**To:** mechanical design
**From:** engineering manager
**Subject:** Kick-off, grounded haptic device for VR studies

Our VR group wants users to feel tables, shelves and steps at room scale. Its hand controllers only buzz; they cannot stop a hand. Please design a 3D pantograph haptic device. The user holds a handle on an arm, and the arm meets a virtual horizontal surface at a height set by the PC.

We need one unit this year. Materials and bought parts should stay under €700. Choose processes and suppliers yourself.

**Use**
- Hand reach: at least from 380 to 650 mm from the arm's base pivot, over a sideways sweep of 75° or more.
- Surface height: at least 450 mm of range at the hand, moving at 20 mm/s or faster. The surface should feel flat over the whole reach.
- Load: 64 N pushed down at the hand, including while the surface rises.
- The surface must keep its height when power goes off.
- In free space the user should carry no more than 12 N.
- The wrist must be free to tilt and to twist the handle. We render position only.
- A raised arm must not fall over backward.

**Installation**
- It stands on our lab cart, whose top is 1,100 x 400 mm and may be drilled. 
- Height without the arm: 450 mm at most.
- Mass: 13 kg at most, so that one person can lift it onto the cart.
- Indoors, 15 to 30 °C, in sessions of up to an hour.

**Power and control**
- 12 V supply, 45 W at most, with height commands over USB.
- A latching stop button within the operator's reach. Releasing it must not start any movement.

---

**What resists the hand**

1. **The arm is passive and a moving platform gives the resistance.** A motor at the shoulder would need 64 N x 0.65 m = 42 N m at the brief's reach, plus a reducer and force control. That would take most of €700 and add drag. Instead a ball on the pantograph copies the hand's path at small scale and lands on a real surface. The platform and its frame then carry the push.

2. **The scale is 0.22.** The brief's 450 mm becomes 99 mm of lift, and 650 mm of reach becomes 143 mm of platform. At 1:3 these grow to 150 and 217 mm, and the lift must run at 6.7 mm/s. At 1:6 the ball load passes 430 N and all play is felt sixfold. With an estimated 9 N of arm weight at the hand, the ball carries (64 + 9) / 0.22 = 332 N. The base pivot is pulled up with 332 - 73 = 259 N.

**An arm that is light but cannot fold flat**

3. **Links.** The upper arm is 500 mm and the forearm 300 mm between pivots. The loop's sides are 66 and 290 mm. Stops hold the elbow between 42° and 135°, which gives 342 to 743 mm of reach. Near a flat loop the short link's force would run away; at 42° it is 332 x 390 / 290 / sin 42° = 667 N, or 333 N on each of its bearings.

4. **20 x 20 aluminium T-slot profile.** It weighs about 0.48 kg/m; 20 x 20 x 1.5 steel tube weighs 0.87. The upper arm sees 187 N x 290 mm = 54 N m. The section has about 730 mm³, so 74 MPa. The slots take clamp screws anywhere.

5. **Pivots are printed halves round the profile.** For one unit, printing needs no tooling, and machined aluminium joints would use up the budget. Collars carry trunnions and forks carry 8 x 16 x 5 flanged bearings. Their fingers interlock, so each half is screwed to the profile's upper and lower faces. A 4 mm hardened pin crosses the link at each arm fork and at every collar but the handle's. It places them, and in the collars it forms the trunnions' core. PLA is stiff and suits 15 to 30 °C.

6. **Handle.** A 40 mm profile stub tilts in the last fork, and two 18 mm pads spin with a brass spindle through its core.

**Holding height without power**

7. **Two Tr8 x 2 lead screws, 450 mm apart.** A belt would need a brake. The screw's lead angle is about 5°, so thread friction holds it. A single screw at one tower would face up to 332 N x 0.39 m = 130 N m of tilt.

8. **Gear motors.** With the ball at its nearest point to one tower, that screw carries about 290 N plus half the platform, so 300 N. A 0.35 N m motor gives 2π x 0.35 x 0.3 / 0.002 = 330 N at 30% efficiency. At 150 rpm the lift runs at 5 mm/s. Threaded collars pass the thrust to pillow blocks, past the motors.

9. **Platform.** Two 30 x 30 rails, 400 mm long, carry a 3 mm aluminium top, laser-cut and hard anodised for the sliding ball. The stretched upper arm needs room behind the top, so the rear edge curves at 74 mm radius about the yaw axis. Wings beside this bay keep a floor under the ball at wide yaw. Epoxy along both rails stops a wing load from lifting the front. Tape crosses the top at its far end only: at the near end the ball would meet its 0.3 mm edge beyond about 630 mm of reach, felt as 1.4 mm.

10. **Roll.** At yaw 58° the ball can stand 127 - 74 cos 58° = 88 mm behind the screws: 332 x 0.088 = 29 N m. One short bush on each rod would have to take that as tilt. A leg under each carriage therefore holds a second bush on the rear rod, 59 mm lower. Shared evenly, each pair carries 14.5 / 0.059 = 246 N. Plain polymer bushes tolerate the rods' flexing.

**Keeping the arm and frame upright**

11. **Rear stop at 100° of rise.** A steel heel on the arm's tail meets a rubber pad on the yaw spindle, 32 mm under the pivot. A 64 N backward push at 743 mm gives 47.6 N m, or 1,500 N there. The 12 mm spindle sees about 54 N m and 316 MPa; a 10 mm one would reach 546 MPa and yield. The C45 must be bought quenched and tempered, with a yield of about 430 MPa; normalised, at about 305 MPa, it would bend at 12 mm too. Its two bearings stand 36 mm apart in a printed cone.

12. **Frame of 38 x 89 spruce.** It uses 3.8 m of stud, about 5.8 kg. The same length of 40 x 40 x 2 steel tube weighs 9.2 kg and would take the device past 13 kg. Spruce needs only a saw, a drill, screws and two glued dowels. Four holes under the bearers fix it to the cart.

**Wires, homing and stopping**

13. **No wire runs on the arm.** Six wires from each motor and two from each home switch run along the floor to a controller with a motor shield. Clips hold the supply and USB leads.

14. **Each screw homes on its own switch,** which levels the platform. The controller counts from there and stops 25 mm below the upper rod supports. The latching button opens the 12 V lead, and the controller must see power return and then a new homing command.

**Making**
- Timber: saw, then drill in jigs.
- Links and rails: saw, ream or tap, anodise.
- Joints, carriages, pedestal and ball: filament printing, with bearing seats reamed or milled.
- Spindles, spacers and finger pads: turn. Rubber pad: cut from sheet. Heel: mill. Motor brackets: laser-cut and bend. Motor shield: a circuit board to our own layout.
- Buy rods, supports, bushes, screws, pillow blocks, bearings, motors, couplings, switches, controller and supply.

**Assembly and service**
1. Build both towers with motors, pillow blocks, stops and rod supports; join them with the deck.
2. Build the pedestal with its spindle and pad, and bolt it down.
3. Measure between the towers, shim the rails to suit, and fit carriages, bushes and top.
4. Slide the platform in 50 mm high, lower it, and drop in the rods. Wind the lead screws down through nuts and thrust collars.
5. Build the linkage on the bench, then close the base fork round spindle and root collar.
6. Wire up, screw the frame to the cart, and set the home switches.
7. For a motor change, loosen the lead screw's set screws, wind it up out of its coupling and undo the cradle's four screws. The ball is a wear part on four screws.

**Check against the brief**
- Reach 380 to 650 mm: met, 342 to 743 mm.
- Sweep 75°: met, 96° with the arm raised as in mid-reach, about 84° where the short link passes a rod support.
- Height range 450 mm: met, (144 - 25) / 0.22 = 541 mm.
- Speed 20 mm/s: met, 5 / 0.22 = 22.7 mm/s.
- Flat over the reach: missed. With the surface at its highest it is flat only beyond 487 mm; nearer in, the ball rides the bay's edge or sinks into it. At the lowest setting the limit is 395 mm. The arm needs that room. Before release, a larger ball under a slightly higher base pivot must let the bay's edge move in, with the rise cut to the 450 mm asked for; these sizes have to be worked out together. None of these changes is in the model yet: it still has the smaller ball, the lower base pivot, the present bay edge and the full rise.
- 64 N down: not yet shown for holding. The upper arm's 74 MPa is well under 6063-T6's yield of about 170 MPa, but the printed joints' strength and creep have to be worked out. Missed while rising: at the near wing tip, bush friction brings one screw to an estimated 345 N, over its 330 N rating and under its 450 N limit. It needs gear motors rated for 0.37 N m at 150 rpm, or freer bushes. To be tested.
- Height held without power: met by the thread, which slips only below a friction of about 0.09; greased brass on steel has 0.1 or more, and the gearboxes add drag. To be tested under vibration; if it creeps, the screws need brakes.
- 12 N carried: about 9 N estimated; to be tested.
- Free wrist: met, two free axes.
- No fall backward: met by the stop. A full 64 N backward push puts 785 N on each shoulder bearing, above its static rating of roughly 600 N, and about 1,550 N on the upper yaw bearing, slightly above its own rating. Both places need larger bearings before release.
- Cart top: met for size, 962 x 306 mm, or about 355 mm deep with the leads. Loose, the frame tips at an estimated 19 N at full reach, so the cart screws are compulsory. They pass the push on to the cart, 64 N x 0.54 m = 34 N m about its front edge, and a backward push on the raised arm tips it the other way. Before release, the cart's tipping has to be worked out from its weight, height and wheel positions, and ballast low in the cart must make up any shortfall. Until then, standing safely on the cart counts as missed; the model has neither cart nor ballast.
- Height 450 mm: met, 396 mm.
- Mass 13 kg: met, 9.9 kg, or about 11.3 kg if every print were solid.
- Indoors, 15 to 30 °C: PLA suits the room, but isn't shown to suit the motor cradles. It softens at about 60 °C, so the motors' case temperature has to be worked out; hour-long sessions to be tested.
- 12 V, 45 W: met at rated torque, 2 x 1.4 A x 12 V = 34 W for the motors and about 1 W for the controller. With both motors at their 1.8 A limit it is about 44 W, and a limit 3% high would pass 45 W. It must be set lower, at about 1.6 A, which still gives more than the 345 N that one screw may need; its tolerance is to be tested.
- USB control: met by the controller's port; its software is to be tested.
- Stop button: met for its place, at the frame's front corner, and for cutting motor power; the restart lock depends on the controller's software and is to be tested.
- €700: not costed; the parts list has to be priced before release. The passive arm, spruce frame, printed joints and catalogue lift parts serve it.
- Known softness: under full load at a wing tip the platform may roll by 0.008 rad, felt as about 3 mm at the hand. This too counts against the flat feel, and stiffer legs or rods must reduce it.

design.py (build123d, millimetres) builds the pieces and their assembly, and ends with product, the parts list, where each made piece names the folder of its shop programs. Its other words: bodies: what moves as one, the first standing still; joins: how the copies of a body hold; joints: a tree, each at 0 in the pose drawn; stops: copies that meet at the end of a range; loops: pins that close a linkage; couples: gears, screws, belts and cables; followers: pushed along until they touch; cables: drawn only; order: each copy with the way it comes from, and how far; show: about six seconds of the product at work; stands: false if it is held, hung or bolted down; mounted: what a wall, door or bench holds; edge: stands at a table's edge; carries: the load of its use; yearly: how many are made in a year; spec: the ratings, loads, sizes and flows of such a product; drives: what moves each axis; tools: tool points with their payload; unit: two parts of one bought reducer or screw. Part 1 of 3:

FILE: design.py
"""A passive 3D pantograph whose ball feels a platform that two lead screws set."""

import math

from build123d import *


# Timber frame: x = 0 on the lead screws, y = 0 between the towers
STUD_T, STUD_W, STUD_R = 38, 89, 3
TOWER_Y = 240  # inner face of each tower
POST_L, HEAD_L = 218, 150
FOOT_FRONT, FOOT_REAR = -78, 112
DECK_NEAR, DECK_FAR = -356, 558
DECK_Z, HEAD_Z = STUD_W + STUD_T, STUD_W + POST_L
DECK_SCREW_X = 22  # each side of a board's middle
DECK_SCREW_L, FOOT_SCREW_L, POCKET_SCREW_L = 60, 70, 50
FOOT_DECK_X = (66, 94)  # screws from the deck into each foot block
FOOT_SCREW_X, FOOT_SCREW_SINK, FOOT_SINK_D = 32, 50, 10.5  # screws up into the post
POCKET_D = 8.2
HEAD_POCKET_X, HEAD_POCKET_Z, HEAD_POCKET_ANGLE, HEAD_POCKET_DEEP = 19, 257, 20, 26
FOOT_POCKET_X, FOOT_POCKET_Z, FOOT_POCKET_ANGLE, FOOT_POCKET_DEEP = 13, 180, 13, 62
DOWEL_D, DOWEL_L, DOWEL_FLUTES, DOWEL_FLUTE_R = 8, 30, 16, 0.4  # short boards to posts
TAPE_T, TAPE_W = 0.3, 48
PATCH_H, PATCH_WRAP, PATCH_Z = 34, 7, (181, 257)
HOLD_DOWN_X, HOLD_DOWN_D, HOLD_DOWN_DEEP = 89, 6, 38  # two holes under each bearer for coach screws that come up through the stand's top
CLEAR = {3: 3.4, 3.5: 4, 4: 4.5, 5: 5.5, 6: 6.6, 8: 9}  # clearance holes by thread
SUNK = {3: 6.7}  # countersinks for ISO 10642
PILOT = {2.2: 1.5, 3.5: 2.4, 4: 2.6, 4.8: 3.2, 5: 3.5, 6: 4}  # pilot holes in spruce by screw
FITTING_SCREW_L, FITTING_PILOT = 25, 23  # pan heads that hold printed fittings, lower pillow blocks and cable clips
DRILL_POINT = math.tan(math.radians(31))

# Pantograph
BASE_X, BASE_Y, BASE_Z = 127, -66, 275  # base node
UPPER_ARM, FOREARM = 500, 300
RATIO = 0.22  # the ball's path to the hand's
SHORT_LINK = RATIO * FOREARM
BALL_LINK = (1 - RATIO) * UPPER_ARM
LONG_SIDE = 290
OVERHANG = 45  # forearm past the elbow
YAW, RISE, ELBOW_INSIDE, HANDLE_RISE = -2, 30, 75, 70
FOLDED, OPENED = 42, 45  # the faces of a fork's throat stop a profile at these angles, for a reach of 342 to 743
REAR_STOP = 100  # the upper arm's greatest rise, which keeps it from falling over backward

# T-slot profiles: side, slot, lip, width under the lips, depth, core hole, corner radius, corner holes
ARM_PROFILE = (20, 6.2, 1.8, 11, 6.1, 4.2, 1.5, 0)  # 20 x 20, slot 6
RAIL_PROFILE = (30, 8.2, 2.2, 16.5, 9, 6.8, 2, 4.2)  # 30 x 30, slot 8, core for M8
PROFILE, RAIL = ARM_PROFILE[0], RAIL_PROFILE[0]
PROFILE_WEB = 1.5
FLUTE_W, FLUTE_DEEP = 1.8, 0.15
ARM_FLUTES, RAIL_FLUTES = (5, 7.2), (6.6, 9.2, 11.8)
SOCKET = PROFILE + 0.3  # between printed walls; the screws draw them onto the profile
SEAM = 0.3  # between two halves, so that each seats on its own side of the profile
LEAD_IN, EDGE = 0.5, 0.3  # chamfers of printed and of turned pieces

# Pivot bearings F688ZZ, flange inside
PIN_D, BEARING_D, BEARING_W, FLANGE_D, FLANGE_T, INNER_RING_D = 8, 16, 5, 18, 1.1, 10.4
BALL_ROW_D, BALL_ROW_W, BALL_ROW_PLAY = 14, 2, 0.04  # the balls, as one band on the inner ring
CHEEK_IN = 16
REAMED_GRIP, MILLED_GRIP = 0.07, 0.08  # interference of outer rings pressed into PLA, on the diameter
TRUNNION_PLAY = 0.04  # inner rings slip on, so that no press goes through the balls
BEARING_Z = CHEEK_IN - FLANGE_T
TRUNNION_D, TRUNNION_Z = PIN_D - TRUNNION_PLAY, BEARING_Z + BEARING_W
LINK_PIN_D, LINK_PIN_L, LINK_PIN_DEEP = 4, 35, 7.8  # cross pins that place collars and forks on the links and are the trunnions' steel cores

# Collars, forks, short link and ball
SLEEVE_H = 32
COLLAR_L, COLLAR_W, COLLAR_SCREW_X = 36, 28, 11
FORK_L, BASE_FORK_L, FORK_W, FORK_NOSE_R = 100, 88, 44, 13.5
FORK_TAPER, FORK_NOTCH, FORK_SOCKET_L = 24, 5, 56
FORK_THROAT, HAND_THROAT = 26, 42  # radii: clear of a collar's corners, and of a fingertip on the handle
FORK_SCREW_HOLES, FORK_SCREW_PITCH, FINGER_REACH = 4, 12.5, 6
FORK_END_GAP = 0.5  # between a sawn end and its socket's floor
FORK_SEAT, FORK_PIN = FORK_L - FORK_SOCKET_L + FORK_END_GAP, FORK_L - FORK_SOCKET_L / 2
WIDE_WASHER_D, WIDE_WASHER_T = 15, 1
PLATE_END, PLATE_W, PLATE_WEB, PLATE_FLANGE, PLATE_H, PLATE_FILLET = 15, 34, 5, 3, 14, 3
PLATE_SPACER_D, PLATE_SCREW_L, PENNY_D, PENNY_T = 8, 60, 20, 1.2
BALL_D, BALL_MOUTH, BALL_FLOOR, BALL_SINK_D, BALL_SEAT = 42, 17, 8, 10.2, 15
BALL_LOW_SCREW = 7.5  # the lower screw stands toward the mouth, ahead of all that touches the platform
CLAMP_SEAT = SLEEVE_H / 2 + WIDE_WASHER_T  # every M5 x 12 bears this far from the profile's axis

# Rear stop: inside the base fork, a steel heel on the upper arm's tail meets a rubber pad on a horn of the yaw spindle, 32 under the pivot
HEEL_T, HEEL_L, HEEL_PLAY, HEEL_SCREW_L, HEEL_TAP = 5, 17.5, 0.75, 16, 13
HEEL_TONGUE, HEEL_TONGUE_X = (4.6, 6, 6), 7.4  # deep, wide, long; one in each side slot of the profile
HORN_T, HORN_H, BUFFER_T = 8, 11, 3

# Handle: pads that spin on the stub's core
STUB_L, STUB_BORE = 40, 5
PINCH_D, PINCH_PLAY, PINCH_TAP, PINCH_DRILL = 4.94, 0.2, 7.5, 10
PAD_D, PAD_T = 18, 2.5

# Pedestal and yaw spindle on two 6901 bearings
PEDESTAL_W, PEDESTAL_T, PEDESTAL_BOLTS, PEDESTAL_HOLE = 152, 12, 120, 25
PEDESTAL_POCKET, PEDESTAL_POCKET_AT = (24, 88, 8), 58  # between the ribs underneath
STUD_L, STUD_TOP, STUD_WASHER_D = 100, 161, 18
CONE_D, NECK_D, CONE_H, NECK_H, CONE_RIM, CONE_WAIST = 88, 34, 45, 7, 1, (26, 20)
CONE_SCREW_R, CONE_SCREW_SIDE, CONE_SCREW_SEAT, CONE_SINK_D = 30, 7, 5, 8
NECK_SCREW_ANGLES, NECK_SCREW_DROP, INSERT_D, INSERT_L = (60, 120), 3.5, 4, 4
YAW_BEARING_D, YAW_BEARING_W, YAW_RING_D, YAW_BORE = 24, 6, 15.8, 21
YAW_SPACER_L, YAW_SPACER_D, YAW_SPACER_BORE = 30, 15, 12.2
CONE_Z = DECK_Z + PEDESTAL_T
NECK_Z = CONE_Z + CONE_H
SPINDLE_STEP = BASE_Z - BASE_FORK_L - NECK_Z
SPINDLE_HEAD_L = FORK_SCREW_HOLES * FORK_SCREW_PITCH
SPINDLE_D, SPINDLE_JOURNAL = 12, 2 * YAW_BEARING_W + YAW_SPACER_L - 0.5  # it ends inside the lower ring, so that the nut clamps the rings
SPINDLE_THREAD_D, SPINDLE_THREAD_L, SPINDLE_RELIEF_D, SPINDLE_RELIEF_W = 10, 14.5, 7.7, 2.5

# Lift. In a tower's frame y runs from its inner face into the wood
ROD_D, ROD_L, ROD_X, ROD_Z = 8, 305, 39, 65
SK_H, SK_W, SK_T, SK_FOOT, SK_NECK, SK_TOP, SK_HOLES, SK_CLAMP = 20, 42, 14, 6, 18, 32.8, 32, 28  # SK8
SK_Z = (73, 359)  # both towers alike
KP_H, KP_W, KP_T, KP_FOOT, KP_D, KP_HOLES = 15, 55, 13, 5, 27, 42  # KP08
KP_COLLAR, KP_GRUB, KP_INSERT_D, KP_INSERT_W, KP_RING_D = 11.5, 9, 22, 7, 12.5
KP_Z = (103, 379)
TOWER_BOLT_L = 50
SCREW_D, SCREW_LEAD, SCREW_L, SCREW_Z = 8, 2, 310, 84  # Tr8 x 2
GROOVE_D, GROOVE_W, GROOVE_FLANK = 5.5, 0.6, 15  # the thread's root, its width there and its flanks' angle
GROOVE_FROM, GROOVE_TURNS = 38, 127  # from the thrust collar to the upper bearing; the ends are left plain
THRUST_D, THRUST_L = 14, 8  # a threaded collar sets each screw's load on its lower pillow block
NUT_FLANGE_D, NUT_FLANGE_T, NUT_D, NUT_L, NUT_SPIGOT, NUT_PCD = 22, 3.5, 10.2, 15, 1.5, 16
SC_H, SC_W, SC_L, SC_T, SC_WING, SC_BUSH, SC_HOLES = 11, 34, 30, 22, 18, 15, (24, 18)  # SC8UU block; inside it a plain polymer bush 8 x 15 x 24, which bears tilting as the rods flex
COUPLING_D, COUPLING_L, COUPLING_Z, COUPLING_SET = 19, 25, 69.5, 4.5
GEARBOX_D, GEARBOX_L, CAN_D, CAN_L, ENCODER_L = 25, 23, 24.4, 31, 9
MOTOR_Z, MOTOR_SHAFT_D, MOTOR_SHAFT_L, MOTOR_FLAT = 66, 4, 12, 1.5
MOTOR_BOSS_D, MOTOR_HOLES, MOTOR_TAP = 7, 17, 6  # the gearbox's face: pilot and two M3 holes
MOTOR_SOCKET_W, MOTOR_SOCKET_H, MOTOR_SOCKET_R, MOTOR_PITCH = 16, 6, 17, 2
HOLDER_W, HOLDER_H, HOLDER_DEEP, HOLDER_FLOOR, HOLDER_BACK, HOLDER_LIP = 54, 51, 32, 2.4, 5, 14
HOLDER_SCREW_X, HOLDER_SCREW_Z, HOLDER_SINK_D, HOLDER_PLAY = 19.5, (11, 42), 8, 0.6
BRACKET_T, BRACKET_BEND, BRACKET_W, BRACKET_Z, BRACKET_R, BRACKET_HOLE = 1, 1, 51, 35, 2, 4  # carries the motor by its face from behind the holder
PLATFORM_W, CARRIAGE_T, TOP_W, TOP_T, TOP_R = 112, 8, 100, 3, 3
TOP_REAR, TOP_EDGE_R = 53, 1.5  # the stretched upper arm passes 2 over the top's rounded rear edge at every height
TOP_BAY_R = BASE_X - TOP_REAR  # that edge curves round the yaw axis, so that the ball has a floor at every yaw
TOP_WINGS, TOP_ROOT_R = (-64, 45), 10  # the wings beside the bay end at these angles from -x about the yaw axis, past both ends of the yaw
CARRIAGE_Y = SK_H + SC_H  # from the tower to the carriage's outer face
RAIL_SHIM_T = 1  # at each rail's end; printed 0.2 to 2 thick to suit the span measured between the towers
RAIL_L = 2 * (TOWER_Y - CARRIAGE_Y - CARRIAGE_T - RAIL_SHIM_T)
RAIL_X = (-(PLATFORM_W - RAIL) / 2, (PLATFORM_W - RAIL) / 2)
RAIL_TAP, RAIL_SINK_D, RAIL_SINK = 20, 14.4, 4.5  # the rails' screws take only 2 N m, as the tongues carry the load; the bushes shut their heads in
TONGUE_L, TONGUE_T, TONGUE_DEEP = 11, 8, 7
SHELF_W, SHELF_T, SHELF_L, GUSSET_T, GUSSET_L = 34, 8, 29, 5, 21
RIB_W, RIB_T, NUT_M3_FLATS, NUT_M3_POCKET = 44, 7, 5.8, 3.4  # between the rails
NUT_SLIT = 1.5  # where the outer nut pockets break out of the carriage's ends
NUT_PLAY = 0.6  # lets the lead nut settle on its screw before it is tightened

# A leg under each carriage holds a second bush on the rear rod, so that the platform's roll bears on the rod as a pair of forces
LEG_DROP, LEG_TUBE_D, LEG_BORE, LEG_FOOT = 62, 22, 16, 10  # the leg ends just above the deck with the platform at home
STEADY_D, STEADY_L, STEADY_FLANGE_D, STEADY_FLANGE_T = 10, 7.5, 15, 1  # flanged plain bush 8 x 10 x 7.5
STEADY_PLAY = 0.06  # on the rod, once it is pressed in

# Each post has a home stop behind its screw, and on it a 20 x 10 microswitch that a setting screw in the carriage's shelf trips
HOME_Z = 200  # the stop's top: the lowest height at which nothing but the ball meets the platform
HOME_X, HOME_H, HOME_T, HOME_WING, HOME_WING_DROP = (-20, 8, 30), 18, 5.4, 2, 2
HOME_SCREW_X, HOME_SCREW_DROP, HOME_SWITCH_X = (-14.5, 2.5), 12, 19
SETTER_L, SETTER_OUT, SETTER_INSET = 16, 3.1, 4  # set 1.5 either way and locked, so that the switch opens with a 0.4 mm feeler between shelf and stop
MICRO_L, MICRO_H, MICRO_T, MICRO_BELOW, MICRO_HOLES, MICRO_HOLE = 19.8, 10.2, 6.4, 2.9, 9.5, 2.35
MICRO_TRIP, MICRO_OVERTRAVEL = 9.1, 0.4  # the lever's top above the holes as the switch opens, give or take 0.8, and the travel left until the carriage lands, midway to the lever's own stop
MICRO_DROP = SETTER_OUT + MICRO_TRIP - MICRO_OVERTRAVEL  # from the stop's top to the switch's holes
MICRO_SCREW_L, MICRO_PILOT = 16, 1.8  # the switch's screw, and its hole in the stop
MICRO_PEG = (2.2, 4)  # in the outer hole, where a screw's head would meet those of the bushes
MICRO_TABS, MICRO_TAB, MICRO_EYE, MICRO_PLUNGER_X, MICRO_PLUNGER_D = (-8, 0.8, 8), (0.5, 6.4, 3.2), 1.6, -2.5, 2
LEVER_AT, LEVER_SIZE, LEVER_LIFT, LEVER_SWING, LEVER_ROLL = (-8.6, 7.6), (16, 0.3, 3.6), 12.5, 10.5, 1.2

# Stop button, 22 mm, on a bracket at the front of the near bearer
STOP_D, STOP_HOLE, STOP_THREAD_L, STOP_DEEP, STOP_TRAVEL, STOP_RISE = 22, 22.3, 13, 47, 5, 39
STOP_COLLAR, STOP_HEAD, STOP_NUT, STOP_STEM = (29.5, 11), (40, 19), (29, 6), 18  # diameter, height
STOP_NUT_AT, STOP_COUPLING, STOP_BLOCK, STOP_ENTRY, STOP_ENTRY_AT = 2, 6, (9.7, 38), 4.5, 39
PANEL_W, PANEL_H, PANEL_T, PANEL_FOOT_L, PANEL_FOOT_T = 48, 60, 3, 56, 4
PANEL_SCREW_BACK, PANEL_SCREW_PITCH = 26, 30

# Boards: Uno R3 outline and header pattern
BOARD_L, BOARD_W, BOARD_T, BOARD_R = 68.6, 53.3, 1.6, 2
BOARD_X, BOARD_Y, BOARD_FOOT = 32, -70, 3
BOARD_HOLES = ((13.97, 2.54), (15.24, 50.8), (66.04, 7.62), (66.04, 35.56))
HEADER_PITCH, HEADER_PIN, HEADER_HOLE, HEADER_BAR, UNO_SOCKET_H = 2.54, 0.64, 1, 5, 8.5
HEADER_TAIL, HEADER_OUT = 3, 6
HEADERS = ((27.94, 2.54, 8), (45.72, 50.8, 8), (50.8, 2.54, 6), (18.8, 50.8, 10))  # first pin's x and y, pins
SHIELD_Z = BOARD_T + UNO_SOCKET_H + HEADER_BAR
USB_Y, USB_W, USB_H, USB_OUT = 38.1, 12, 11, 6.3  # USB type B
# Keyed wire connectors: poles, pitch, pin, hole, width, height
XH = (6, 2.5, 0.64, 0.95, 5.8, 7)
XH2 = (2, 2.5, 0.64, 1, 5.8, 7)
VH = (2, 3.96, 1.14, 1.7, 8.5, 9.4)
CONNECTOR_WALL, PLUG_PROUD, PLUG_GRIP = 0.8, 3, 0.04
MOTOR_PORTS, POWER_PORT, HOME_PORTS = ((53, 15.5), (53, 37.5)), (6.5, 22), ((5.5, 35.5), (5.5, 44.5))
SUPPLY_SIZE, SUPPLY_AT = (50, 115, 31), (175, -20)
WIRE_D, CORE_D, LEAD_D, USB_LEAD_D = 1.3, 2, 5, 4
CLIP_X, CLIP_Z, CLIP_W, CLIP_T = 95, {LEAD_D: 45, USB_LEAD_D: 12}, 10, 1.2  # P-clips on the near foot block, by their leads
STOP_CLIP_X, STOP_CLIP_Z = -40, (12, 36)  # P-clips on the near bearer, for the leads to and from the stop button
CLIP_HOLE, CLIP_REACH, CLIP_END = 4.4, 8, 5  # the screw hole, from the lead's side and to the legs' end

BASE = (Align.CENTER, Align.CENTER, Align.MIN)
HANG = (Align.CENTER, Align.CENTER, Align.MAX)


def way(angle):
    return Vector(math.cos(math.radians(angle)), math.sin(math.radians(angle)))


def facing(at, up):
    """A place whose z points along up."""
    return Plane(at, z_dir=up).location


def hole(place, d, depth, start=0, **more):
    """A drilled hole that begins start below place and runs along its -z."""
    plane = Plane(place * Pos(0, 0, -start))
    return dict(at=tuple(plane.origin), along=tuple(-plane.z_dir), d=d, depth=depth, **more)


def drill(holes):
    """Cuts holes, with the drill's point and any countersink or reamed size, in the piece being built."""
    for h in holes:
        r = h.get("ream", h["d"]) / 2
        with Locations(facing(h["at"], Vector(h["along"]))):
            Cylinder(r, h["depth"], align=BASE, mode=Mode.SUBTRACT)
            with Locations((0, 0, h["depth"])):
                Cone(r, 0, r * DRILL_POINT, align=BASE, mode=Mode.SUBTRACT)
            if "tap" in h:
                Cylinder(h["tap"] / 2, h["tap_depth"], align=BASE, mode=Mode.SUBTRACT)
            if "countersink" in h:
                Cone(h["countersink"] / 2, 0, h["countersink"] / 2, align=BASE, mode=Mode.SUBTRACT)


# The arm's plane: x forward from the base node, y up, z along the pivots
ARM = Pos(BASE_X, BASE_Y, BASE_Z) * Rot(0, 0, 180 + YAW) * Rot(90, 0, 0)
DROP = RISE + ELBOW_INSIDE - 180  # the forearm's direction
SHOULDER_AT = Vector(0, 0)
ELBOW_AT = way(RISE) * UPPER_ARM
PIVOT_AT = ELBOW_AT + way(DROP) * SHORT_LINK
HAND_AT = ELBOW_AT + way(DROP) * FOREARM
SHORT_TOP_AT, SHORT_LOW_AT = (p - way(RISE) * LONG_SIDE for p in (ELBOW_AT, PIVOT_AT))
BALL_AT = PIVOT_AT - way(RISE) * BALL_LINK


def link(at, angle):
    return ARM * Pos(at) * Rot(0, 0, angle)


PLATFORM_Z = BASE_Z + BALL_AT.Y - BALL_D / 2 - TOP_T - RAIL / 2  # the rails' axis, with the ball resting on the top
TOWERS = (Pos(0, -TOWER_Y, 0) * Rot(0, 0, 180), Pos(0, TOWER_Y, 0))  # near, far
INWARD, OUTWARD = Rot(90, 0, 0), Rot(-90, 0, 0)  # turn z toward the platform, or into the wood

# Screws of a tower, in its frame
SK_BOLTS = [[Pos(side * ROD_X + k * SK_HOLES / 2, 0, z) * INWARD for side in (-1, 1) for k in (-1, 1)] for z in SK_Z]
KP_BOLTS = [[Pos(k * KP_HOLES / 2, 0, z) * INWARD for k in (-1, 1)] for z in KP_Z]
HOLDER_SCREWS = [Pos(k * HOLDER_SCREW_X, 0, z) * INWARD for z in HOLDER_SCREW_Z for k in (-1, 1)]
FOOT_SCREWS = [Pos(k * FOOT_SCREW_X, STUD_T / 2, 0) * Rot(180, 0, 0) for k in (-1, 1)]
CLIPS = {d: Pos(-CLIP_X, 0, z) * INWARD * Rot(0, 0, 90) for d, z in CLIP_Z.items()}
CLIP_SCREWS = [place * Pos(d / 2 + CLIP_REACH, 0) for d, place in CLIPS.items()]
HOME_SCREWS = [Pos(x, 0, HOME_Z - HOME_SCREW_DROP) * INWARD for x in HOME_SCREW_X]
MICRO_AT = Pos(HOME_SWITCH_X, 0, HOME_Z - MICRO_DROP) * INWARD
MICRO_SCREW = MICRO_AT * Pos(-MICRO_HOLES / 2, 0)
HEAD_POCKETS = [Pos(k * HEAD_POCKET_X, STUD_T, HEAD_POCKET_Z) * Rot(180 + HEAD_POCKET_ANGLE, 0, 0) for k in (-1, 1)]
FOOT_POCKET = Pos(FOOT_POCKET_X, STUD_T, FOOT_POCKET_Z) * Rot(-FOOT_POCKET_ANGLE, 0, 0)
HEAD_POCKET_RUN = (HEAD_Z - HEAD_POCKET_Z) / math.cos(math.radians(HEAD_POCKET_ANGLE))  # from the pocket's mouth to the joint
FOOT_POCKET_RUN = (FOOT_POCKET_Z - STUD_W) / math.cos(math.radians(FOOT_POCKET_ANGLE))
DOWEL = Pos(0, STUD_T, DECK_Z - STUD_T / 2) * OUTWARD
BEARER_Y = (DECK_NEAR + STUD_T / 2, DECK_FAR - STUD_T / 2)
BEARER_L = 3 * STUD_W
# The stop button and its leads' clips, in a bearer's frame
STOP_AT = Plane((-BEARER_L / 2, -(STUD_T + PANEL_W) / 2, STUD_W / 2), (0, -1, 0), (-1, 0, 0)).location
PANEL_SCREWS = [Pos(-PANEL_W / 2, k * PANEL_SCREW_PITCH / 2, -PANEL_SCREW_BACK) * Rot(0, 90, 0) for k in (-1, 1)]
STOP_CLIPS = [Pos(STOP_CLIP_X, -STUD_T / 2, z) * INWARD * Rot(0, 0, 90) for z in STOP_CLIP_Z]
STOP_CLIP_SCREWS = [place * Pos(LEAD_D / 2 + CLIP_REACH, 0) for place in STOP_CLIPS]
PEDESTAL_STUDS = [Pos(BASE_X + i * PEDESTAL_BOLTS / 2, BASE_Y + j * PEDESTAL_BOLTS / 2, DECK_Z) for i in (-1, 1) for j in (-1, 1)]
CONE_SCREWS = [Rot(0, 0, a) * Pos(CONE_SCREW_R, k * CONE_SCREW_SIDE) for a in (0, 90, 180, 270) for k in (-1, 1)]
NECK_SCREWS = [Rot(0, 0, a) * Pos(NECK_D / 2, 0, CONE_H - NECK_SCREW_DROP) * Rot(0, 90, 0) for a in NECK_SCREW_ANGLES]


def head_seat(screw, floor):
    """How far a wood screw's head lies below a pocket's mouth, seated on the rim of its clearance hole."""
    return floor + ({4: POCKET_D, 5: FOOT_SINK_D}[screw] - CLEAR[screw]) / 2 * DRILL_POINT - (screw - CLEAR[screw] / 2)


def deck_screw(place):
    return hole(place, CLEAR[4], STUD_T + 2, countersink=8)


def deck_pilot(place):
    return hole(place, PILOT[4], DECK_SCREW_L - STUD_T + 2)


# Timber: section axis, section centre, start, end, width along the next axis, holes
def post_stud():
    down = Pos(0, 0, -STUD_W)
    pockets = [(p, HEAD_POCKET_DEEP, HEAD_POCKET_RUN, HEAD_POCKET_ANGLE) for p in HEAD_POCKETS] + [(FOOT_POCKET, FOOT_POCKET_DEEP, FOOT_POCKET_RUN, FOOT_POCKET_ANGLE)]
    holes = []
    for place, deep, run, angle in pockets:
        lead = round(POCKET_D / 2 / math.tan(math.radians(angle))) + 1
        holes += [hole(down * place, POCKET_D, deep + lead, -lead), hole(down * place, CLEAR[4], run - deep + 2, deep)]
    holes += [hole(p, PILOT[5], FOOT_SCREW_SINK + FOOT_SCREW_L - STUD_W + 2) for p in FOOT_SCREWS]
    holes += [hole(down * p, PILOT[4.8], FITTING_PILOT) for p in KP_BOLTS[0]]
    holes += [hole(down * p, PILOT[3.5], FITTING_PILOT) for p in HOME_SCREWS]
    holes += [hole(down * MICRO_SCREW, PILOT[2.2], MICRO_SCREW_L - MICRO_T)]
    holes += [hole(down * DOWEL, DOWEL_D, DOWEL_L / 2 + 1)]
    return "Z", (0, STUD_T / 2, 0), 0, POST_L, STUD_W, holes


def head_stud():
    down = Pos(0, 0, -HEAD_Z)
    holes = [hole(down * p, CLEAR[5], STUD_T + 2) for p in SK_BOLTS[1] + KP_BOLTS[1]]
    holes += [hole(down * p, PILOT[4], HEAD_POCKET_DEEP + POCKET_SCREW_L - HEAD_POCKET_RUN + 2, HEAD_POCKET_RUN - 1) for p in HEAD_POCKETS]
    return "X", (0, STUD_T / 2, STUD_W / 2), -HEAD_L / 2, HEAD_L / 2, STUD_T, holes


def foot_stud(hand):
    """hand: -1 under the near tower, 1 under the far one."""
    holes = [hole(p, CLEAR[5], STUD_T + 2) for p in SK_BOLTS[0]]
    holes += [hole(p, PILOT[3.5], FITTING_PILOT) for p in HOLDER_SCREWS + (CLIP_SCREWS if hand < 0 else [])]
    for p in FOOT_SCREWS:
        holes += [hole(p, FOOT_SINK_D, FOOT_SCREW_SINK), hole(p, CLEAR[5], STUD_W - FOOT_SCREW_SINK + 2, FOOT_SCREW_SINK)]
    holes += [hole(FOOT_POCKET, PILOT[4], FOOT_POCKET_DEEP + POCKET_SCREW_L - FOOT_POCKET_RUN + 2, FOOT_POCKET_RUN - 1)]
    holes += [deck_pilot(Pos(hand * x, STUD_T / 2, STUD_W)) for x in FOOT_DECK_X]
    return "X", (0, STUD_T / 2, STUD_W / 2), *sorted((hand * FOOT_FRONT, hand * FOOT_REAR)), STUD_T, holes


def bearer_stud():
    """Both are drilled alike, and the far one is turned end for end."""
    holes = [deck_pilot(Pos(board * STUD_W + k * DECK_SCREW_X, 0, STUD_W)) for board in (-1, 0, 1) for k in (-1, 1)]
    holes += [hole(Pos(k * HOLD_DOWN_X, 0) * Rot(180, 0, 0), PILOT[HOLD_DOWN_D], HOLD_DOWN_DEEP) for k in (-1, 1)]
    holes += [hole(p, PILOT[3.5], FITTING_PILOT) for p in [STOP_AT * p for p in PANEL_SCREWS] + STOP_CLIP_SCREWS]
    return "X", (0, 0, STUD_W / 2), -BEARER_L / 2, BEARER_L / 2, STUD_T, holes


def long_board_stud(row):
    """row: 1 behind the posts, 2 at the rear."""
    back = Pos(-row * STUD_W, 0, -STUD_W)
    holes = [deck_screw(Pos(k * DECK_SCREW_X, y, STUD_T)) for y in BEARER_Y for k in (-1, 1)]
    holes += [hole(back * p, CLEAR[6], STUD_T + 2) for p in PEDESTAL_STUDS[2 * row - 2:2 * row]]
    if row == 1:
        holes += [deck_screw(back * Pos(x, side * (TOWER_Y + STUD_T / 2), DECK_Z)) for x in FOOT_DECK_X for side in (-1, 1)]
    return "Y", (0, 0, STUD_T / 2), DECK_NEAR, DECK_FAR, STUD_T, holes


def short_board_stud(end):
    length = abs(end) - TOWER_Y - STUD_T
    holes = [deck_screw(Pos(k * DECK_SCREW_X, length - STUD_T / 2, STUD_T)) for k in (-1, 1)]
    holes += [hole(Pos(0, 0, STUD_T / 2) * INWARD, DOWEL_D, DOWEL_L / 2 + 1)]
    return "Y", (0, 0, STUD_T / 2), 0, length, STUD_T, holes


def timber(axis, centre, start, end, width, holes):
    across, along = {"X": ((0, 1, 0), (1, 0, 0)), "Y": ((0, 0, 1), (0, 1, 0)), "Z": ((1, 0, 0), (0, 0, 1))}[axis]
    with BuildPart() as stud:
        with BuildSketch(Plane(centre, across, along).offset(start)):
            RectangleRounded(width, STUD_T + STUD_W - width, STUD_R)
        extrude(amount=end - start)
        drill(holes)
    return stud.part


def make_post():
    return timber(*post_stud())


def make_head_block():
    return timber(*head_stud())


def make_near_foot_block():
    return timber(*foot_stud(-1))


def make_far_foot_block():
    return timber(*foot_stud(1))


def make_bearer():
    return timber(*bearer_stud())


def make_middle_deck_board():
    return timber(*long_board_stud(1))


def make_rear_deck_board():
    return timber(*long_board_stud(2))


def make_near_deck_board():
    return timber(*short_board_stud(DECK_NEAR))


def make_far_deck_board():
    return timber(*short_board_stud(DECK_FAR))


# Profiles, along z from 0
def profile_section(side, slot, lip, under, deep, core, corner, hollow, flutes=()):
    top, floor, web = side / 2, side / 2 - deep, PROFILE_WEB / math.sqrt(2)
    half = [(slot / 2 + 0.4, top), (slot / 2, top - 0.4), (slot / 2, top - lip), (under / 2, top - lip), (under / 2, under / 2 + web), (floor - web, floor)]
    with BuildSketch() as section:
        RectangleRounded(side, side, corner)
        Circle(core / 2, mode=Mode.SUBTRACT)
        if hollow:
            with GridLocations(top + under / 2, top + under / 2, 2, 2):
                Circle(hollow / 2, mode=Mode.SUBTRACT)
        with PolarLocations(0, 4):
            Polygon(*[(-x, y) for x, y in half], *half[::-1], align=None, mode=Mode.SUBTRACT)
            for x in [k * x for x in flutes for k in (-1, 1)]:
                Polygon((x - FLUTE_W / 2, top), (x, top - FLUTE_DEEP), (x + FLUTE_W / 2, top), align=None, mode=Mode.SUBTRACT)
    return section.sketch


def profile(sizes, flutes, length, holes=()):
    with BuildPart() as bar:
        extrude(profile_section(*sizes, flutes), amount=length)
        drill(holes)
    return bar.part


def link_bar(flutes, tail, length, *collars, more=()):
    """A link that runs from tail behind its first node to the fork at length, reamed for the pins of its collars and fork."""
    pins = [Pos(PROFILE / 2, 0, tail + at) * Rot(0, 90, 0) for at in (*collars, length - FORK_PIN)]
    return ARM_PROFILE, flutes, tail + length - FORK_SEAT, [*[hole(p, LINK_PIN_D - 0.2, PROFILE, ream=LINK_PIN_D) for p in pins], *more]


HEEL_THREAD = hole(Rot(180, 0, 0), ARM_PROFILE[5], HEEL_TAP + 1.5, tap=5, tap_depth=HEEL_TAP)
UPPER_ARM_BAR = link_bar((), COLLAR_L / 2, UPPER_ARM, 0, UPPER_ARM - LONG_SIDE, more=[HEEL_THREAD])
FOREARM_BAR = link_bar(ARM_FLUTES, OVERHANG, FOREARM, 0, SHORT_LINK)
COORDINATION_BAR = link_bar(ARM_FLUTES, BALL_FLOOR, BALL_LINK, BALL_LINK - LONG_SIDE)
STUB_BAR = (ARM_PROFILE, ARM_FLUTES, STUB_L, [hole(Pos(0, 0, STUB_L), STUB_BORE - 0.2, STUB_L + 3, ream=STUB_BORE)])
RAIL_BAR = (RAIL_PROFILE, RAIL_FLUTES, RAIL_L, [hole(p, RAIL_PROFILE[5], RAIL_TAP + 4, tap=8, tap_depth=RAIL_TAP) for p in (Rot(180, 0, 0), Pos(0, 0, RAIL_L))])


def make_upper_arm():
    return profile(*UPPER_ARM_BAR)


def make_forearm():
    return profile(*FOREARM_BAR)


def make_coordination_link():
    return profile(*COORDINATION_BAR)


def make_handle_stub():
    return profile(*STUB_BAR)


def make_platform_rail():
    return profile(*RAIL_BAR)


# Printed pieces of the arm: x along the profile, z along the pivot
def pin_seat(x):
    return hole(Pos(x, 0, PROFILE / 2) * Rot(180, 0, 0), LINK_PIN_D, LINK_PIN_DEEP, countersink=LINK_PIN_D + 2 * LEAD_IN)


def finger(start, end, side, screws):
    """In the half being built: a finger that carries its screws across the seam, and in the opposite wall the gap for the other half's."""
    wall, middle = (SLEEVE_H - SOCKET) / 2, (start + end) / 2
    y = side * (SOCKET + wall) / 2
    with Locations((middle, y)):
        Box(end - start - 2 * SEAM, wall, 2 * FINGER_REACH)
    with Locations(*[(x, y) for x in screws]):
        Cylinder(CLEAR[5] / 2, wall, rotation=(90, 0, 0), mode=Mode.SUBTRACT)
    with Locations((middle, -y)):
        Box(end - start, wall, 2 * (FINGER_REACH + SEAM), mode=Mode.SUBTRACT)


COLLAR_HOLES = [pin_seat(0)]


def make_collar_half():
    """Two like halves interlock round a profile, and each is screwed to its upper and its lower face."""
    with BuildPart() as collar:
        with BuildSketch(Plane.XY.offset(SEAM / 2)):
            Rectangle(COLLAR_L, SLEEVE_H)
        extrude(amount=(COLLAR_W - SEAM) / 2)
        chamfer(collar.faces().sort_by(Axis.Z)[-1].edges().filter_by(Axis.X), 1)
        Cylinder(INNER_RING_D / 2, BEARING_Z, align=BASE)  # shoulder for the inner ring
        Cylinder(TRUNNION_D / 2, TRUNNION_Z, align=BASE)
        chamfer(collar.faces().sort_by(Axis.Z)[-1].edges(), LEAD_IN)
        Box(COLLAR_L, SOCKET, PROFILE, mode=Mode.SUBTRACT)
        for side in (-1, 1):
            finger(*sorted((0, side * (COLLAR_L / 2 + SEAM))), side, [side * COLLAR_SCREW_X])
        chamfer(collar.edges().filter_by(Axis.X).group_by(Axis.Z)[0], LEAD_IN)
        drill(COLLAR_HOLES)
    return collar.part


def fork_screw_x(length, n):
    return length - (FORK_SCREW_HOLES - n - 0.5) * FORK_SCREW_PITCH


def bearing_seat(x, face, thickness):
    """Reamed from the inner face, where the bearing goes in."""
    return hole(Pos(x, 0, face) * Rot(180, 0, 0), BEARING_D - 0.5, thickness + 2, ream=BEARING_D - REAMED_GRIP, countersink=BEARING_D + 2 * EDGE)


def fork_half(length, throat, holes, stop_angles=(), front=0):
    """Two halves interlock round a profile, and each is screwed to its upper and its lower face. front: on the base fork, the side toward the platform."""
    high, first = SLEEVE_H / 2, length - FORK_SCREW_HOLES * FORK_SCREW_PITCH
    lean = math.degrees(math.atan2(high, FORK_TAPER) + math.acos(FORK_NOSE_R / math.hypot(FORK_TAPER, high)))
    nose = way(lean) * FORK_NOSE_R
    screws = [fork_screw_x(length, n) for n in range(FORK_SCREW_HOLES)]
    per_finger = 1 if front else 2
    span = per_finger * FORK_SCREW_PITCH
    with BuildPart() as fork:
        with BuildSketch(Plane.XY.offset(CHEEK_IN)):
            with BuildLine():
                Polyline((nose.X, nose.Y), (FORK_TAPER, high), (length, high), (length, -high), (FORK_TAPER, -high), (nose.X, -nose.Y))
                ThreePointArc((nose.X, -nose.Y), (-FORK_NOSE_R, 0), (nose.X, nose.Y))
            make_face()
        extrude(amount=FORK_W / 2 - CHEEK_IN)
        chamfer(fork.faces().sort_by(Axis.Z)[-1].edges(), LEAD_IN)
        with BuildSketch(Plane.XY.offset(SEAM / 2)):
            with Locations((FORK_TAPER, 0)):
                Rectangle(length - FORK_TAPER, SLEEVE_H, align=(Align.MIN, Align.CENTER))
            Circle(throat, mode=Mode.SUBTRACT)
            for angle in stop_angles:  # the joint's stops
                Rectangle(2 * length, PROFILE, rotation=angle, mode=Mode.SUBTRACT)
        extrude(amount=CHEEK_IN - SEAM / 2)
        with BuildSketch(Plane.XZ):
            SlotOverall(2 * (first - 2), 2 * FORK_NOTCH)
        extrude(amount=high, both=True, mode=Mode.SUBTRACT)
        if front:
            with Locations((first / 2, front * (SOCKET - SLEEVE_H) / 2)):  # the heel's way in from the rear
                Box(first, SLEEVE_H, PROFILE + 2 * HEEL_PLAY, mode=Mode.SUBTRACT)
            with Locations(((first + length) / 2, 0)):  # the window between the fingers
                Box(length - first - 2 * span, SLEEVE_H, 2 * (FINGER_REACH + SEAM), mode=Mode.SUBTRACT)
        with Locations((length - FORK_SOCKET_L / 2, 0, 0)):
            Box(FORK_SOCKET_L, SOCKET, PROFILE, mode=Mode.SUBTRACT)
        finger(first, first + span, 1, screws[:per_finger])
        finger(length - span, length + SEAM, -1, screws[-per_finger:])
        chamfer(fork.edges().filter_by(Axis.X).group_by(Axis.Z)[0], LEAD_IN)
        drill(holes)
    return fork.part


BASE_FORK_HOLES = [bearing_seat(0, CHEEK_IN, FORK_W / 2 - CHEEK_IN)]
FORK_HOLES = [*BASE_FORK_HOLES, pin_seat(FORK_PIN)]
PLATE_HOLES = [bearing_seat(k * SHORT_LINK / 2, 0, PLATE_WEB) for k in (-1, 1)]


def make_right_fork_half():
    return fork_half(FORK_L, FORK_THROAT, FORK_HOLES, (FOLDED, -OPENED))


def make_left_fork_half():
    return fork_half(FORK_L, FORK_THROAT, FORK_HOLES, (-FOLDED, OPENED))


def make_hand_fork_half():
    return fork_half(FORK_L, HAND_THROAT, FORK_HOLES)


def make_base_fork_half():
    return fork_half(BASE_FORK_L, FORK_THROAT, BASE_FORK_HOLES, front=1)


def make_left_base_fork_half():
    return fork_half(BASE_FORK_L, FORK_THROAT, BASE_FORK_HOLES, front=-1)


def make_short_link_plate():
    with BuildPart() as plate:
        with BuildSketch(Plane.YZ) as channel:
            Rectangle(PLATE_W, PLATE_H, align=(Align.CENTER, Align.MIN))
            with Locations((0, PLATE_WEB)):
                Rectangle(PLATE_W - 2 * PLATE_FLANGE, PLATE_H, align=(Align.CENTER, Align.MIN), mode=Mode.SUBTRACT)
            fillet(channel.vertices().group_by(Axis.Y)[1], PLATE_FILLET)
            chamfer(channel.vertices().group_by(Axis.Y)[0], LEAD_IN)
        extrude(amount=SHORT_LINK / 2 + PLATE_END, both=True)
        Hole(CLEAR[5] / 2)
        drill(PLATE_HOLES)
    return plate.part


# The ball's screws on the link's axis: its sides, its top, its underside
BALL_SCREWS_AT = [Rot(0, 0, a) * Pos(0, 0, z) * Rot(0, 90, 0) for a, z in ((0, 0), (180, 0), (90, 0), (270, BALL_LOW_SCREW))]


def make_contact_ball():
    """The socket opens toward +z; the side that slides on the platform is whole from -y round to -z."""
    with BuildPart() as ball:
        Sphere(BALL_D / 2)
        split(bisect_by=Plane.XY.offset(BALL_MOUTH), keep=Keep.BOTTOM)
        with Locations((0, 0, -BALL_FLOOR)):
            Box(SOCKET, SOCKET, BALL_D, align=BASE, mode=Mode.SUBTRACT)
        with BuildSketch(Plane.XY.offset(BALL_MOUTH - LEAD_IN)):
            Rectangle(SOCKET, SOCKET)
        extrude(amount=LEAD_IN, taper=-45, mode=Mode.SUBTRACT)
        with Locations(*[p * Pos(0, 0, BALL_SEAT) for p in BALL_SCREWS_AT]):
            Cylinder(BALL_SINK_D / 2, BALL_D / 2, align=BASE, mode=Mode.SUBTRACT)
            Cylinder(CLEAR[5] / 2, BALL_SEAT, align=HANG, mode=Mode.SUBTRACT)
    return ball.part


def heel_face(z):
    """The y of the heel's striking face, z behind the arm's tail. It stands upright on the pad at the rear stop."""
    lean = math.radians(REAR_STOP - 90)
    return ((COLLAR_L / 2 + z) * math.sin(lean) + HORN_T + BUFFER_T - PROFILE / 2) / math.cos(lean)


def make_stop_heel():
    """Its flange lies on the arm's tail at z = 0, and y points to the arm's upper face."""
    half = PROFILE / 2
    with BuildPart() as heel:
        with BuildSketch(Plane.YZ):
            Polygon((-half, 0), (half, 0), (half, HEEL_L), (heel_face(HEEL_L), HEEL_L), (heel_face(HEEL_T), HEEL_T), (-half, HEEL_T), align=None)
        extrude(amount=half, both=True)
        Hole(CLEAR[5] / 2)
        with GridLocations(2 * HEEL_TONGUE_X, 0, 2, 1):
            Box(*HEEL_TONGUE, align=HANG)
        chamfer(heel.edges().group_by(Axis.Z)[0], LEAD_IN)
    return heel.part


def make_rear_buffer():
    with BuildPart() as pad:
        Box(PROFILE, HORN_H, BUFFER_T, align=BASE)
    return pad.part


# Turned pieces
def tube(outside, bore, length):
    with BuildPart() as piece:
        Cylinder(outside / 2, length, align=BASE)
        chamfer(piece.edges().filter_by(GeomType.CIRCLE), EDGE)
        Hole(bore / 2)
    return piece.part


def make_plate_spacer():
    return tube(PLATE_SPACER_D, CLEAR[5], 2 * CHEEK_IN)  # a sleeve on the otherwise bare screw, which keeps its pull off the bearings


def make_yaw_spacer():
    return tube(YAW_SPACER_D, YAW_SPACER_BORE, YAW_SPACER_L)


SPINDLE_SCREWS = (0, 3)  # the base fork has the outer two of the four holes
SPINDLE_HOLES = [hole(Pos(0, PROFILE / 2, SPINDLE_STEP + BASE_FORK_L - fork_screw_x(BASE_FORK_L, f)) * OUTWARD, 4.2, PROFILE + 4, tap=5, tap_depth=PROFILE + 2) for f in SPINDLE_SCREWS]
SPINDLE_END, HORN_Z = -SPINDLE_JOURNAL - SPINDLE_THREAD_L, SPINDLE_STEP + SPINDLE_HEAD_L


def make_yaw_spindle():
    """z = 0 on the shoulder that bears on the upper bearing; the horn stands on the head's front, toward +y."""
    r, root, neck, journal = SPINDLE_THREAD_D / 2, SPINDLE_RELIEF_D / 2, -SPINDLE_JOURNAL, SPINDLE_D / 2
    with BuildPart() as spindle:
        with BuildSketch(Plane.XZ):
            Polygon((0, SPINDLE_END), (r - 1, SPINDLE_END), (r, SPINDLE_END + 1), (r, neck - SPINDLE_RELIEF_W), (root, neck - SPINDLE_RELIEF_W), (root, neck),
                    (journal - EDGE, neck), (journal, neck + EDGE), (journal, 0), (YAW_SPACER_D / 2, 0), (YAW_SPACER_D / 2, SPINDLE_STEP), (0, SPINDLE_STEP), align=None)
        revolve(axis=Axis.Z)
        with Locations((0, 0, SPINDLE_STEP)):
            Box(PROFILE, PROFILE, SPINDLE_HEAD_L, align=BASE)
        with Locations((0, (PROFILE - HORN_T) / 2, HORN_Z)):
            Box(PROFILE, HORN_T, HORN_H, align=BASE)
        drill(SPINDLE_HOLES)
    return spindle.part


PINCH_L = STUB_L + 2 * PINCH_PLAY


def make_pinch_spindle():
    with BuildPart() as spindle:
        Cylinder(PINCH_D / 2, PINCH_L, align=BASE)
        chamfer(spindle.edges().filter_by(GeomType.CIRCLE), EDGE)
        drill([hole(p, 2.5, PINCH_DRILL, tap=3, tap_depth=PINCH_TAP) for p in (Rot(180, 0, 0), Pos(0, 0, PINCH_L))])
    return spindle.part


def make_pinch_pad():
    with BuildPart() as pad:
        Cylinder(PAD_D / 2, PAD_T, align=BASE)
        chamfer(pad.faces().sort_by(Axis.Z)[-1].edges(), LEAD_IN)
        drill([hole(Pos(0, 0, PAD_T), CLEAR[3], PAD_T + 1, countersink=SUNK[3])])
    return pad.part


# Pedestal
NUT_M4_FLATS, NUT_M4_POCKET = 7.3, 6.6

def make_pedestal_plate():
    with BuildPart() as plate:
        with BuildSketch():
            RectangleRounded(PEDESTAL_W, PEDESTAL_W, 2)
            Circle(PEDESTAL_HOLE / 2, mode=Mode.SUBTRACT)
            with GridLocations(PEDESTAL_BOLTS, PEDESTAL_BOLTS, 2, 2):
                Circle(CLEAR[6] / 2, mode=Mode.SUBTRACT)
            with Locations(*CONE_SCREWS):
                Circle(CLEAR[4] / 2, mode=Mode.SUBTRACT)
        extrude(amount=PEDESTAL_T)
        with BuildSketch(), Locations(*CONE_SCREWS):  # nut pockets
            RegularPolygon(NUT_M4_FLATS / 2, 6, major_radius=False)
        extrude(amount=NUT_M4_POCKET, mode=Mode.SUBTRACT)
        with BuildSketch(), PolarLocations(PEDESTAL_POCKET_AT, 4):
            RectangleRounded(*PEDESTAL_POCKET[:2], 5)
        extrude(amount=PEDESTAL_POCKET[2], mode=Mode.SUBTRACT)
    return plate.part


YAW_SEAT_D = YAW_BEARING_D - MILLED_GRIP
LOWER_SEAT = CONE_H - YAW_BEARING_W - YAW_SPACER_L  # the shoulder that takes the base node's uplift


def make_pedestal_cone():
    seat, bore, upper = YAW_SEAT_D / 2, YAW_BORE / 2, CONE_H - YAW_BEARING_W
    with BuildPart() as cone:
        with BuildSketch(Plane.XZ):
            with BuildLine():
                ThreePointArc((CONE_D / 2, CONE_RIM), CONE_WAIST, (NECK_D / 2, CONE_H - NECK_H))
                Polyline((NECK_D / 2, CONE_H - NECK_H), (NECK_D / 2, CONE_H), (seat + LEAD_IN, CONE_H), (seat, CONE_H - LEAD_IN), (seat, upper), (bore, upper), (bore, LOWER_SEAT), (seat, LOWER_SEAT),
                         (seat, LOWER_SEAT - YAW_BEARING_W), (PEDESTAL_HOLE / 2, 0), (CONE_D / 2, 0), (CONE_D / 2, CONE_RIM))
            make_face()
        revolve(axis=Axis.Z)
        with Locations(*[p * Pos(0, 0, CONE_SCREW_SEAT) for p in CONE_SCREWS]):
            Cylinder(CONE_SINK_D / 2, CONE_H, align=BASE, mode=Mode.SUBTRACT)
            Cylinder(CLEAR[4] / 2, CONE_SCREW_SEAT, align=HANG, mode=Mode.SUBTRACT)
        with Locations(*NECK_SCREWS):
            Cylinder(INSERT_D / 2, NECK_D / 2, align=HANG, mode=Mode.SUBTRACT)
    return cone.part


# Lift
SC_SCREWS = [Pos(side * ROD_X + i * SC_HOLES[0] / 2, 0, j * SC_HOLES[1] / 2) * OUTWARD for side in (-1, 1) for i in (-1, 1) for j in (-1, 1)]
RAIL_SCREWS = [Pos(x, -RAIL_SINK) * OUTWARD for x in RAIL_X]
NUT_AT = Pos(0, CARRIAGE_Y - KP_H, RAIL / 2)
SETTER_AT = Pos(SHELF_W / 2 - SETTER_INSET, SHELF_L - SETTER_INSET, RAIL / 2)
NUT_SCREWS = [Rot(0, 0, a) * Pos(NUT_PCD / 2, 0) for a in (45, 135, 225, 315)]


def steady_at(hand):
    """Under the foot of a carriage's leg, on the rear rod, z down. hand: -1 at the near tower, 1 at the far one."""
    return Pos(hand * ROD_X, SC_H, -LEG_DROP) * Rot(180, 0, 0)


def steady_seat(hand):
    return [hole(steady_at(hand), STEADY_D - 0.5, LEG_FOOT, ream=STEADY_D - REAMED_GRIP, countersink=STEADY_D + 2 * LEAD_IN)]


def carriage_body(hand):
    """y = 0 on the face that takes the linear bushes, z = 0 on the rails' axis; the leg hangs toward hand * x."""
    with BuildPart() as carriage:
        Box(PLATFORM_W, CARRIAGE_T, RAIL, align=(Align.CENTER, Align.MAX, Align.CENTER))
        with BuildSketch(Plane.XZ.offset(CARRIAGE_T)):  # tongues for the rails' side slots
            with Locations(*[(x + k * (RAIL - TONGUE_DEEP) / 2, 0) for x in RAIL_X for k in (-1, 1)]):
                Rectangle(TONGUE_DEEP, TONGUE_T)
        extrude(amount=TONGUE_L)
        chamfer(carriage.edges().group_by(Axis.Y)[0], LEAD_IN)
        Box(RIB_W, CARRIAGE_T + RIB_T, RAIL, align=(Align.CENTER, Align.MAX, Align.CENTER))
        with BuildSketch(Plane.XY.offset(RAIL / 2)) as shelf:
            Rectangle(SHELF_W, SHELF_L, align=(Align.CENTER, Align.MIN))
            fillet(shelf.vertices().group_by(Axis.Y)[-1], SETTER_INSET)
        extrude(amount=-SHELF_T)
        for x in (-SHELF_W / 2, SHELF_W / 2 - GUSSET_T):  # gussets
            with BuildSketch(Plane.YZ.offset(x)):
                Polygon((0, -RAIL / 2), (GUSSET_L, RAIL / 2 - SHELF_T), (0, RAIL / 2 - SHELF_T), align=None)
            extrude(amount=GUSSET_T)
        with BuildSketch(Plane.XZ):  # the leg
            leg = [(0, -RAIL / 2), (ROD_X - LEG_TUBE_D / 2, -LEG_DROP), (ROD_X + LEG_TUBE_D / 2, -LEG_DROP), (PLATFORM_W / 2, -RAIL / 2)]
            Polygon(*[(hand * x, z) for x, z in leg[::hand]], align=None)
        extrude(amount=CARRIAGE_T)
        with BuildSketch(Plane.XY.offset(-LEG_DROP)), Locations((hand * ROD_X, SC_H)):  # a tube round the rod keeps the leg from twisting
            Circle(LEG_TUBE_D / 2)
            Rectangle(LEG_TUBE_D, SC_H, align=(Align.CENTER, Align.MAX))
        extrude(amount=LEG_DROP - RAIL / 2)
        with BuildSketch(Plane.YZ.offset(hand * ROD_X)), Locations((0, -RAIL / 2)):  # its mouth slopes, to print without support
            Polygon((0, 0), (SHELF_L, -SHELF_L), (SHELF_L, 0), align=None)
        extrude(amount=LEG_TUBE_D / 2, both=True, mode=Mode.SUBTRACT)
        with Locations(steady_at(hand) * Pos(0, 0, -LEG_FOOT)):  # its bore ends in a cone, likewise
            Cylinder(LEG_BORE / 2, LEG_DROP - LEG_FOOT, align=HANG, mode=Mode.SUBTRACT)
            Cone(LEG_BORE / 2, 0, LEG_BORE / 2, align=BASE, mode=Mode.SUBTRACT)
        drill(steady_seat(hand))
        with Locations(NUT_AT):
            Hole((NUT_D + NUT_PLAY) / 2, SHELF_T)
            with Locations(*NUT_SCREWS):
                Hole(CLEAR[3] / 2, SHELF_T)
        with Locations(SETTER_AT):
            Hole(INSERT_D / 2, SHELF_T)
        with Locations(*RAIL_SCREWS):
            Cylinder(RAIL_SINK_D / 2, RAIL_SINK, align=BASE, mode=Mode.SUBTRACT)
        drill([hole(p, CLEAR[3], CARRIAGE_T) for p in SC_SCREWS] + [hole(p, CLEAR[8], CARRIAGE_T - RAIL_SINK) for p in RAIL_SCREWS])
        with BuildSketch(Plane.XZ.offset(CARRIAGE_T)), Locations(*[(p.position.X, p.position.Z) for p in SC_SCREWS]):
            RegularPolygon(NUT_M3_FLATS / 2, 6, major_radius=False, rotation=30)
        extrude(amount=-NUT_M3_POCKET, mode=Mode.SUBTRACT)
        with BuildSketch(Plane.XZ.offset(CARRIAGE_T)), GridLocations(PLATFORM_W, SC_HOLES[1], 2, 2):
            Rectangle(PLATFORM_W - 2 * ROD_X - SC_HOLES[0], NUT_SLIT)
        extrude(amount=-NUT_M3_POCKET, mode=Mode.SUBTRACT)
    return carriage.part


def make_carriage():
    return carriage_body(-1)


def make_far_carriage():
    return carriage_body(1)


def make_rail_shim():
    with BuildPart() as shim:
        with BuildSketch():
            RectangleRounded(RAIL, RAIL, RAIL_PROFILE[6])
            Circle(CLEAR[8] / 2, mode=Mode.SUBTRACT)
            with GridLocations(RAIL, 0, 2, 1):
                Rectangle(2 * (TONGUE_DEEP + SEAM), TONGUE_T + 2 * SEAM, mode=Mode.SUBTRACT)
        extrude(amount=RAIL_SHIM_T)
    return shim.part


def make_home_stop():
    """It lies on the post with z = 0, and y = 0 is the face that the carriage lands on. The thin wing carries the switch."""
    start, step, end = HOME_X
    with BuildPart() as stop:
        with Locations((start, -HOME_H)):
            Box(step - start, HOME_H, HOME_T, align=Align.MIN)
            Box(end - start, HOME_H - HOME_WING_DROP, HOME_WING, align=Align.MIN)
        with Locations(*[(x, -HOME_SCREW_DROP) for x in HOME_SCREW_X]):
            Hole(CLEAR[3.5] / 2)
        with Locations((HOME_SWITCH_X - MICRO_HOLES / 2, -MICRO_DROP)):
            Hole(MICRO_PILOT / 2)
        with Locations((HOME_SWITCH_X + MICRO_HOLES / 2, -MICRO_DROP, HOME_WING)):
            Cylinder(MICRO_PEG[0] / 2, MICRO_PEG[1], align=BASE)
        chamfer(stop.faces().sort_by(Axis.Z)[-1].edges(), EDGE)
    return stop.part


def make_stop_bracket():
    """The button's panel faces +z from z = 0, and the foot lies on the bearer toward -x."""
    foot = PANEL_FOOT_T - PANEL_W / 2
    with BuildPart() as bracket:
        Box(PANEL_W, PANEL_H, PANEL_T, align=HANG)
        Hole(STOP_HOLE / 2)
        with Locations((foot, 0)):
            Box(PANEL_FOOT_T, PANEL_H, PANEL_FOOT_L, align=(Align.MAX, Align.CENTER, Align.MAX))
        for y in (-PANEL_H / 2, PANEL_H / 2 - PANEL_T):
            with BuildSketch(Plane.XZ.offset(y)):
                Polygon((foot, -PANEL_FOOT_L), (PANEL_W / 2, -PANEL_T), (foot, -PANEL_T), align=None)
            extrude(amount=PANEL_T)
        with Locations(*PANEL_SCREWS):
            Cylinder(CLEAR[3.5] / 2, PANEL_FOOT_T, align=BASE, mode=Mode.SUBTRACT)
    return bracket.part


def make_motor_holder():
    """In the tower's frame. A cradle round the motor, open for its socket."""
    with BuildPart() as holder:
        with BuildSketch(Plane.YZ):
            with BuildLine():
                Polyline((-HOLDER_DEEP, HOLDER_LIP), (-HOLDER_DEEP, 0), (0, 0), (0, HOLDER_H), (-HOLDER_BACK, HOLDER_H))
                TangentArc((-HOLDER_DEEP, HOLDER_LIP), (-HOLDER_BACK, HOLDER_H), tangent=(0, 1))
            make_face()
        extrude(amount=HOLDER_W / 2, both=True)
        with BuildSketch():
            Rectangle(HOLDER_W, 2 * HOLDER_BACK)
            with Locations((0, -HOLDER_BACK)):
                Circle(HOLDER_W / 2)
        extrude(amount=HOLDER_H, mode=Mode.INTERSECT)
        with Locations((0, -KP_H, HOLDER_FLOOR)):
            Cylinder((CAN_D + HOLDER_PLAY) / 2, HOLDER_H, align=BASE, mode=Mode.SUBTRACT)
            Box(MOTOR_SOCKET_W + HOLDER_PLAY, HOLDER_DEEP, HOLDER_H, align=(Align.CENTER, Align.MAX, Align.MIN), mode=Mode.SUBTRACT)
        with Locations((0, -KP_H, MOTOR_Z - GEARBOX_L - 1)):
            Cylinder((GEARBOX_D + HOLDER_PLAY) / 2, GEARBOX_L, align=BASE, mode=Mode.SUBTRACT)
        with Locations((0, 0, BRACKET_Z - HOLDER_PLAY)):  # rebate for the bracket
            Box(HOLDER_W, 2 * BRACKET_T, HOLDER_H, align=BASE, mode=Mode.SUBTRACT)
        with BuildSketch(Plane.XZ.offset(HOLDER_BACK)):  # recesses for the screws' heads, open to the sides
            with Locations(*[(k * HOLDER_W / 2, z) for k in (-1, 1) for z in HOLDER_SCREW_Z]):
                SlotCenterToCenter(HOLDER_W - 2 * HOLDER_SCREW_X, HOLDER_SINK_D)
        extrude(amount=HOLDER_DEEP, mode=Mode.SUBTRACT)
        with Locations(*HOLDER_SCREWS):
            Cylinder(CLEAR[3.5] / 2, HOLDER_BACK, align=BASE, mode=Mode.SUBTRACT)
    return holder.part
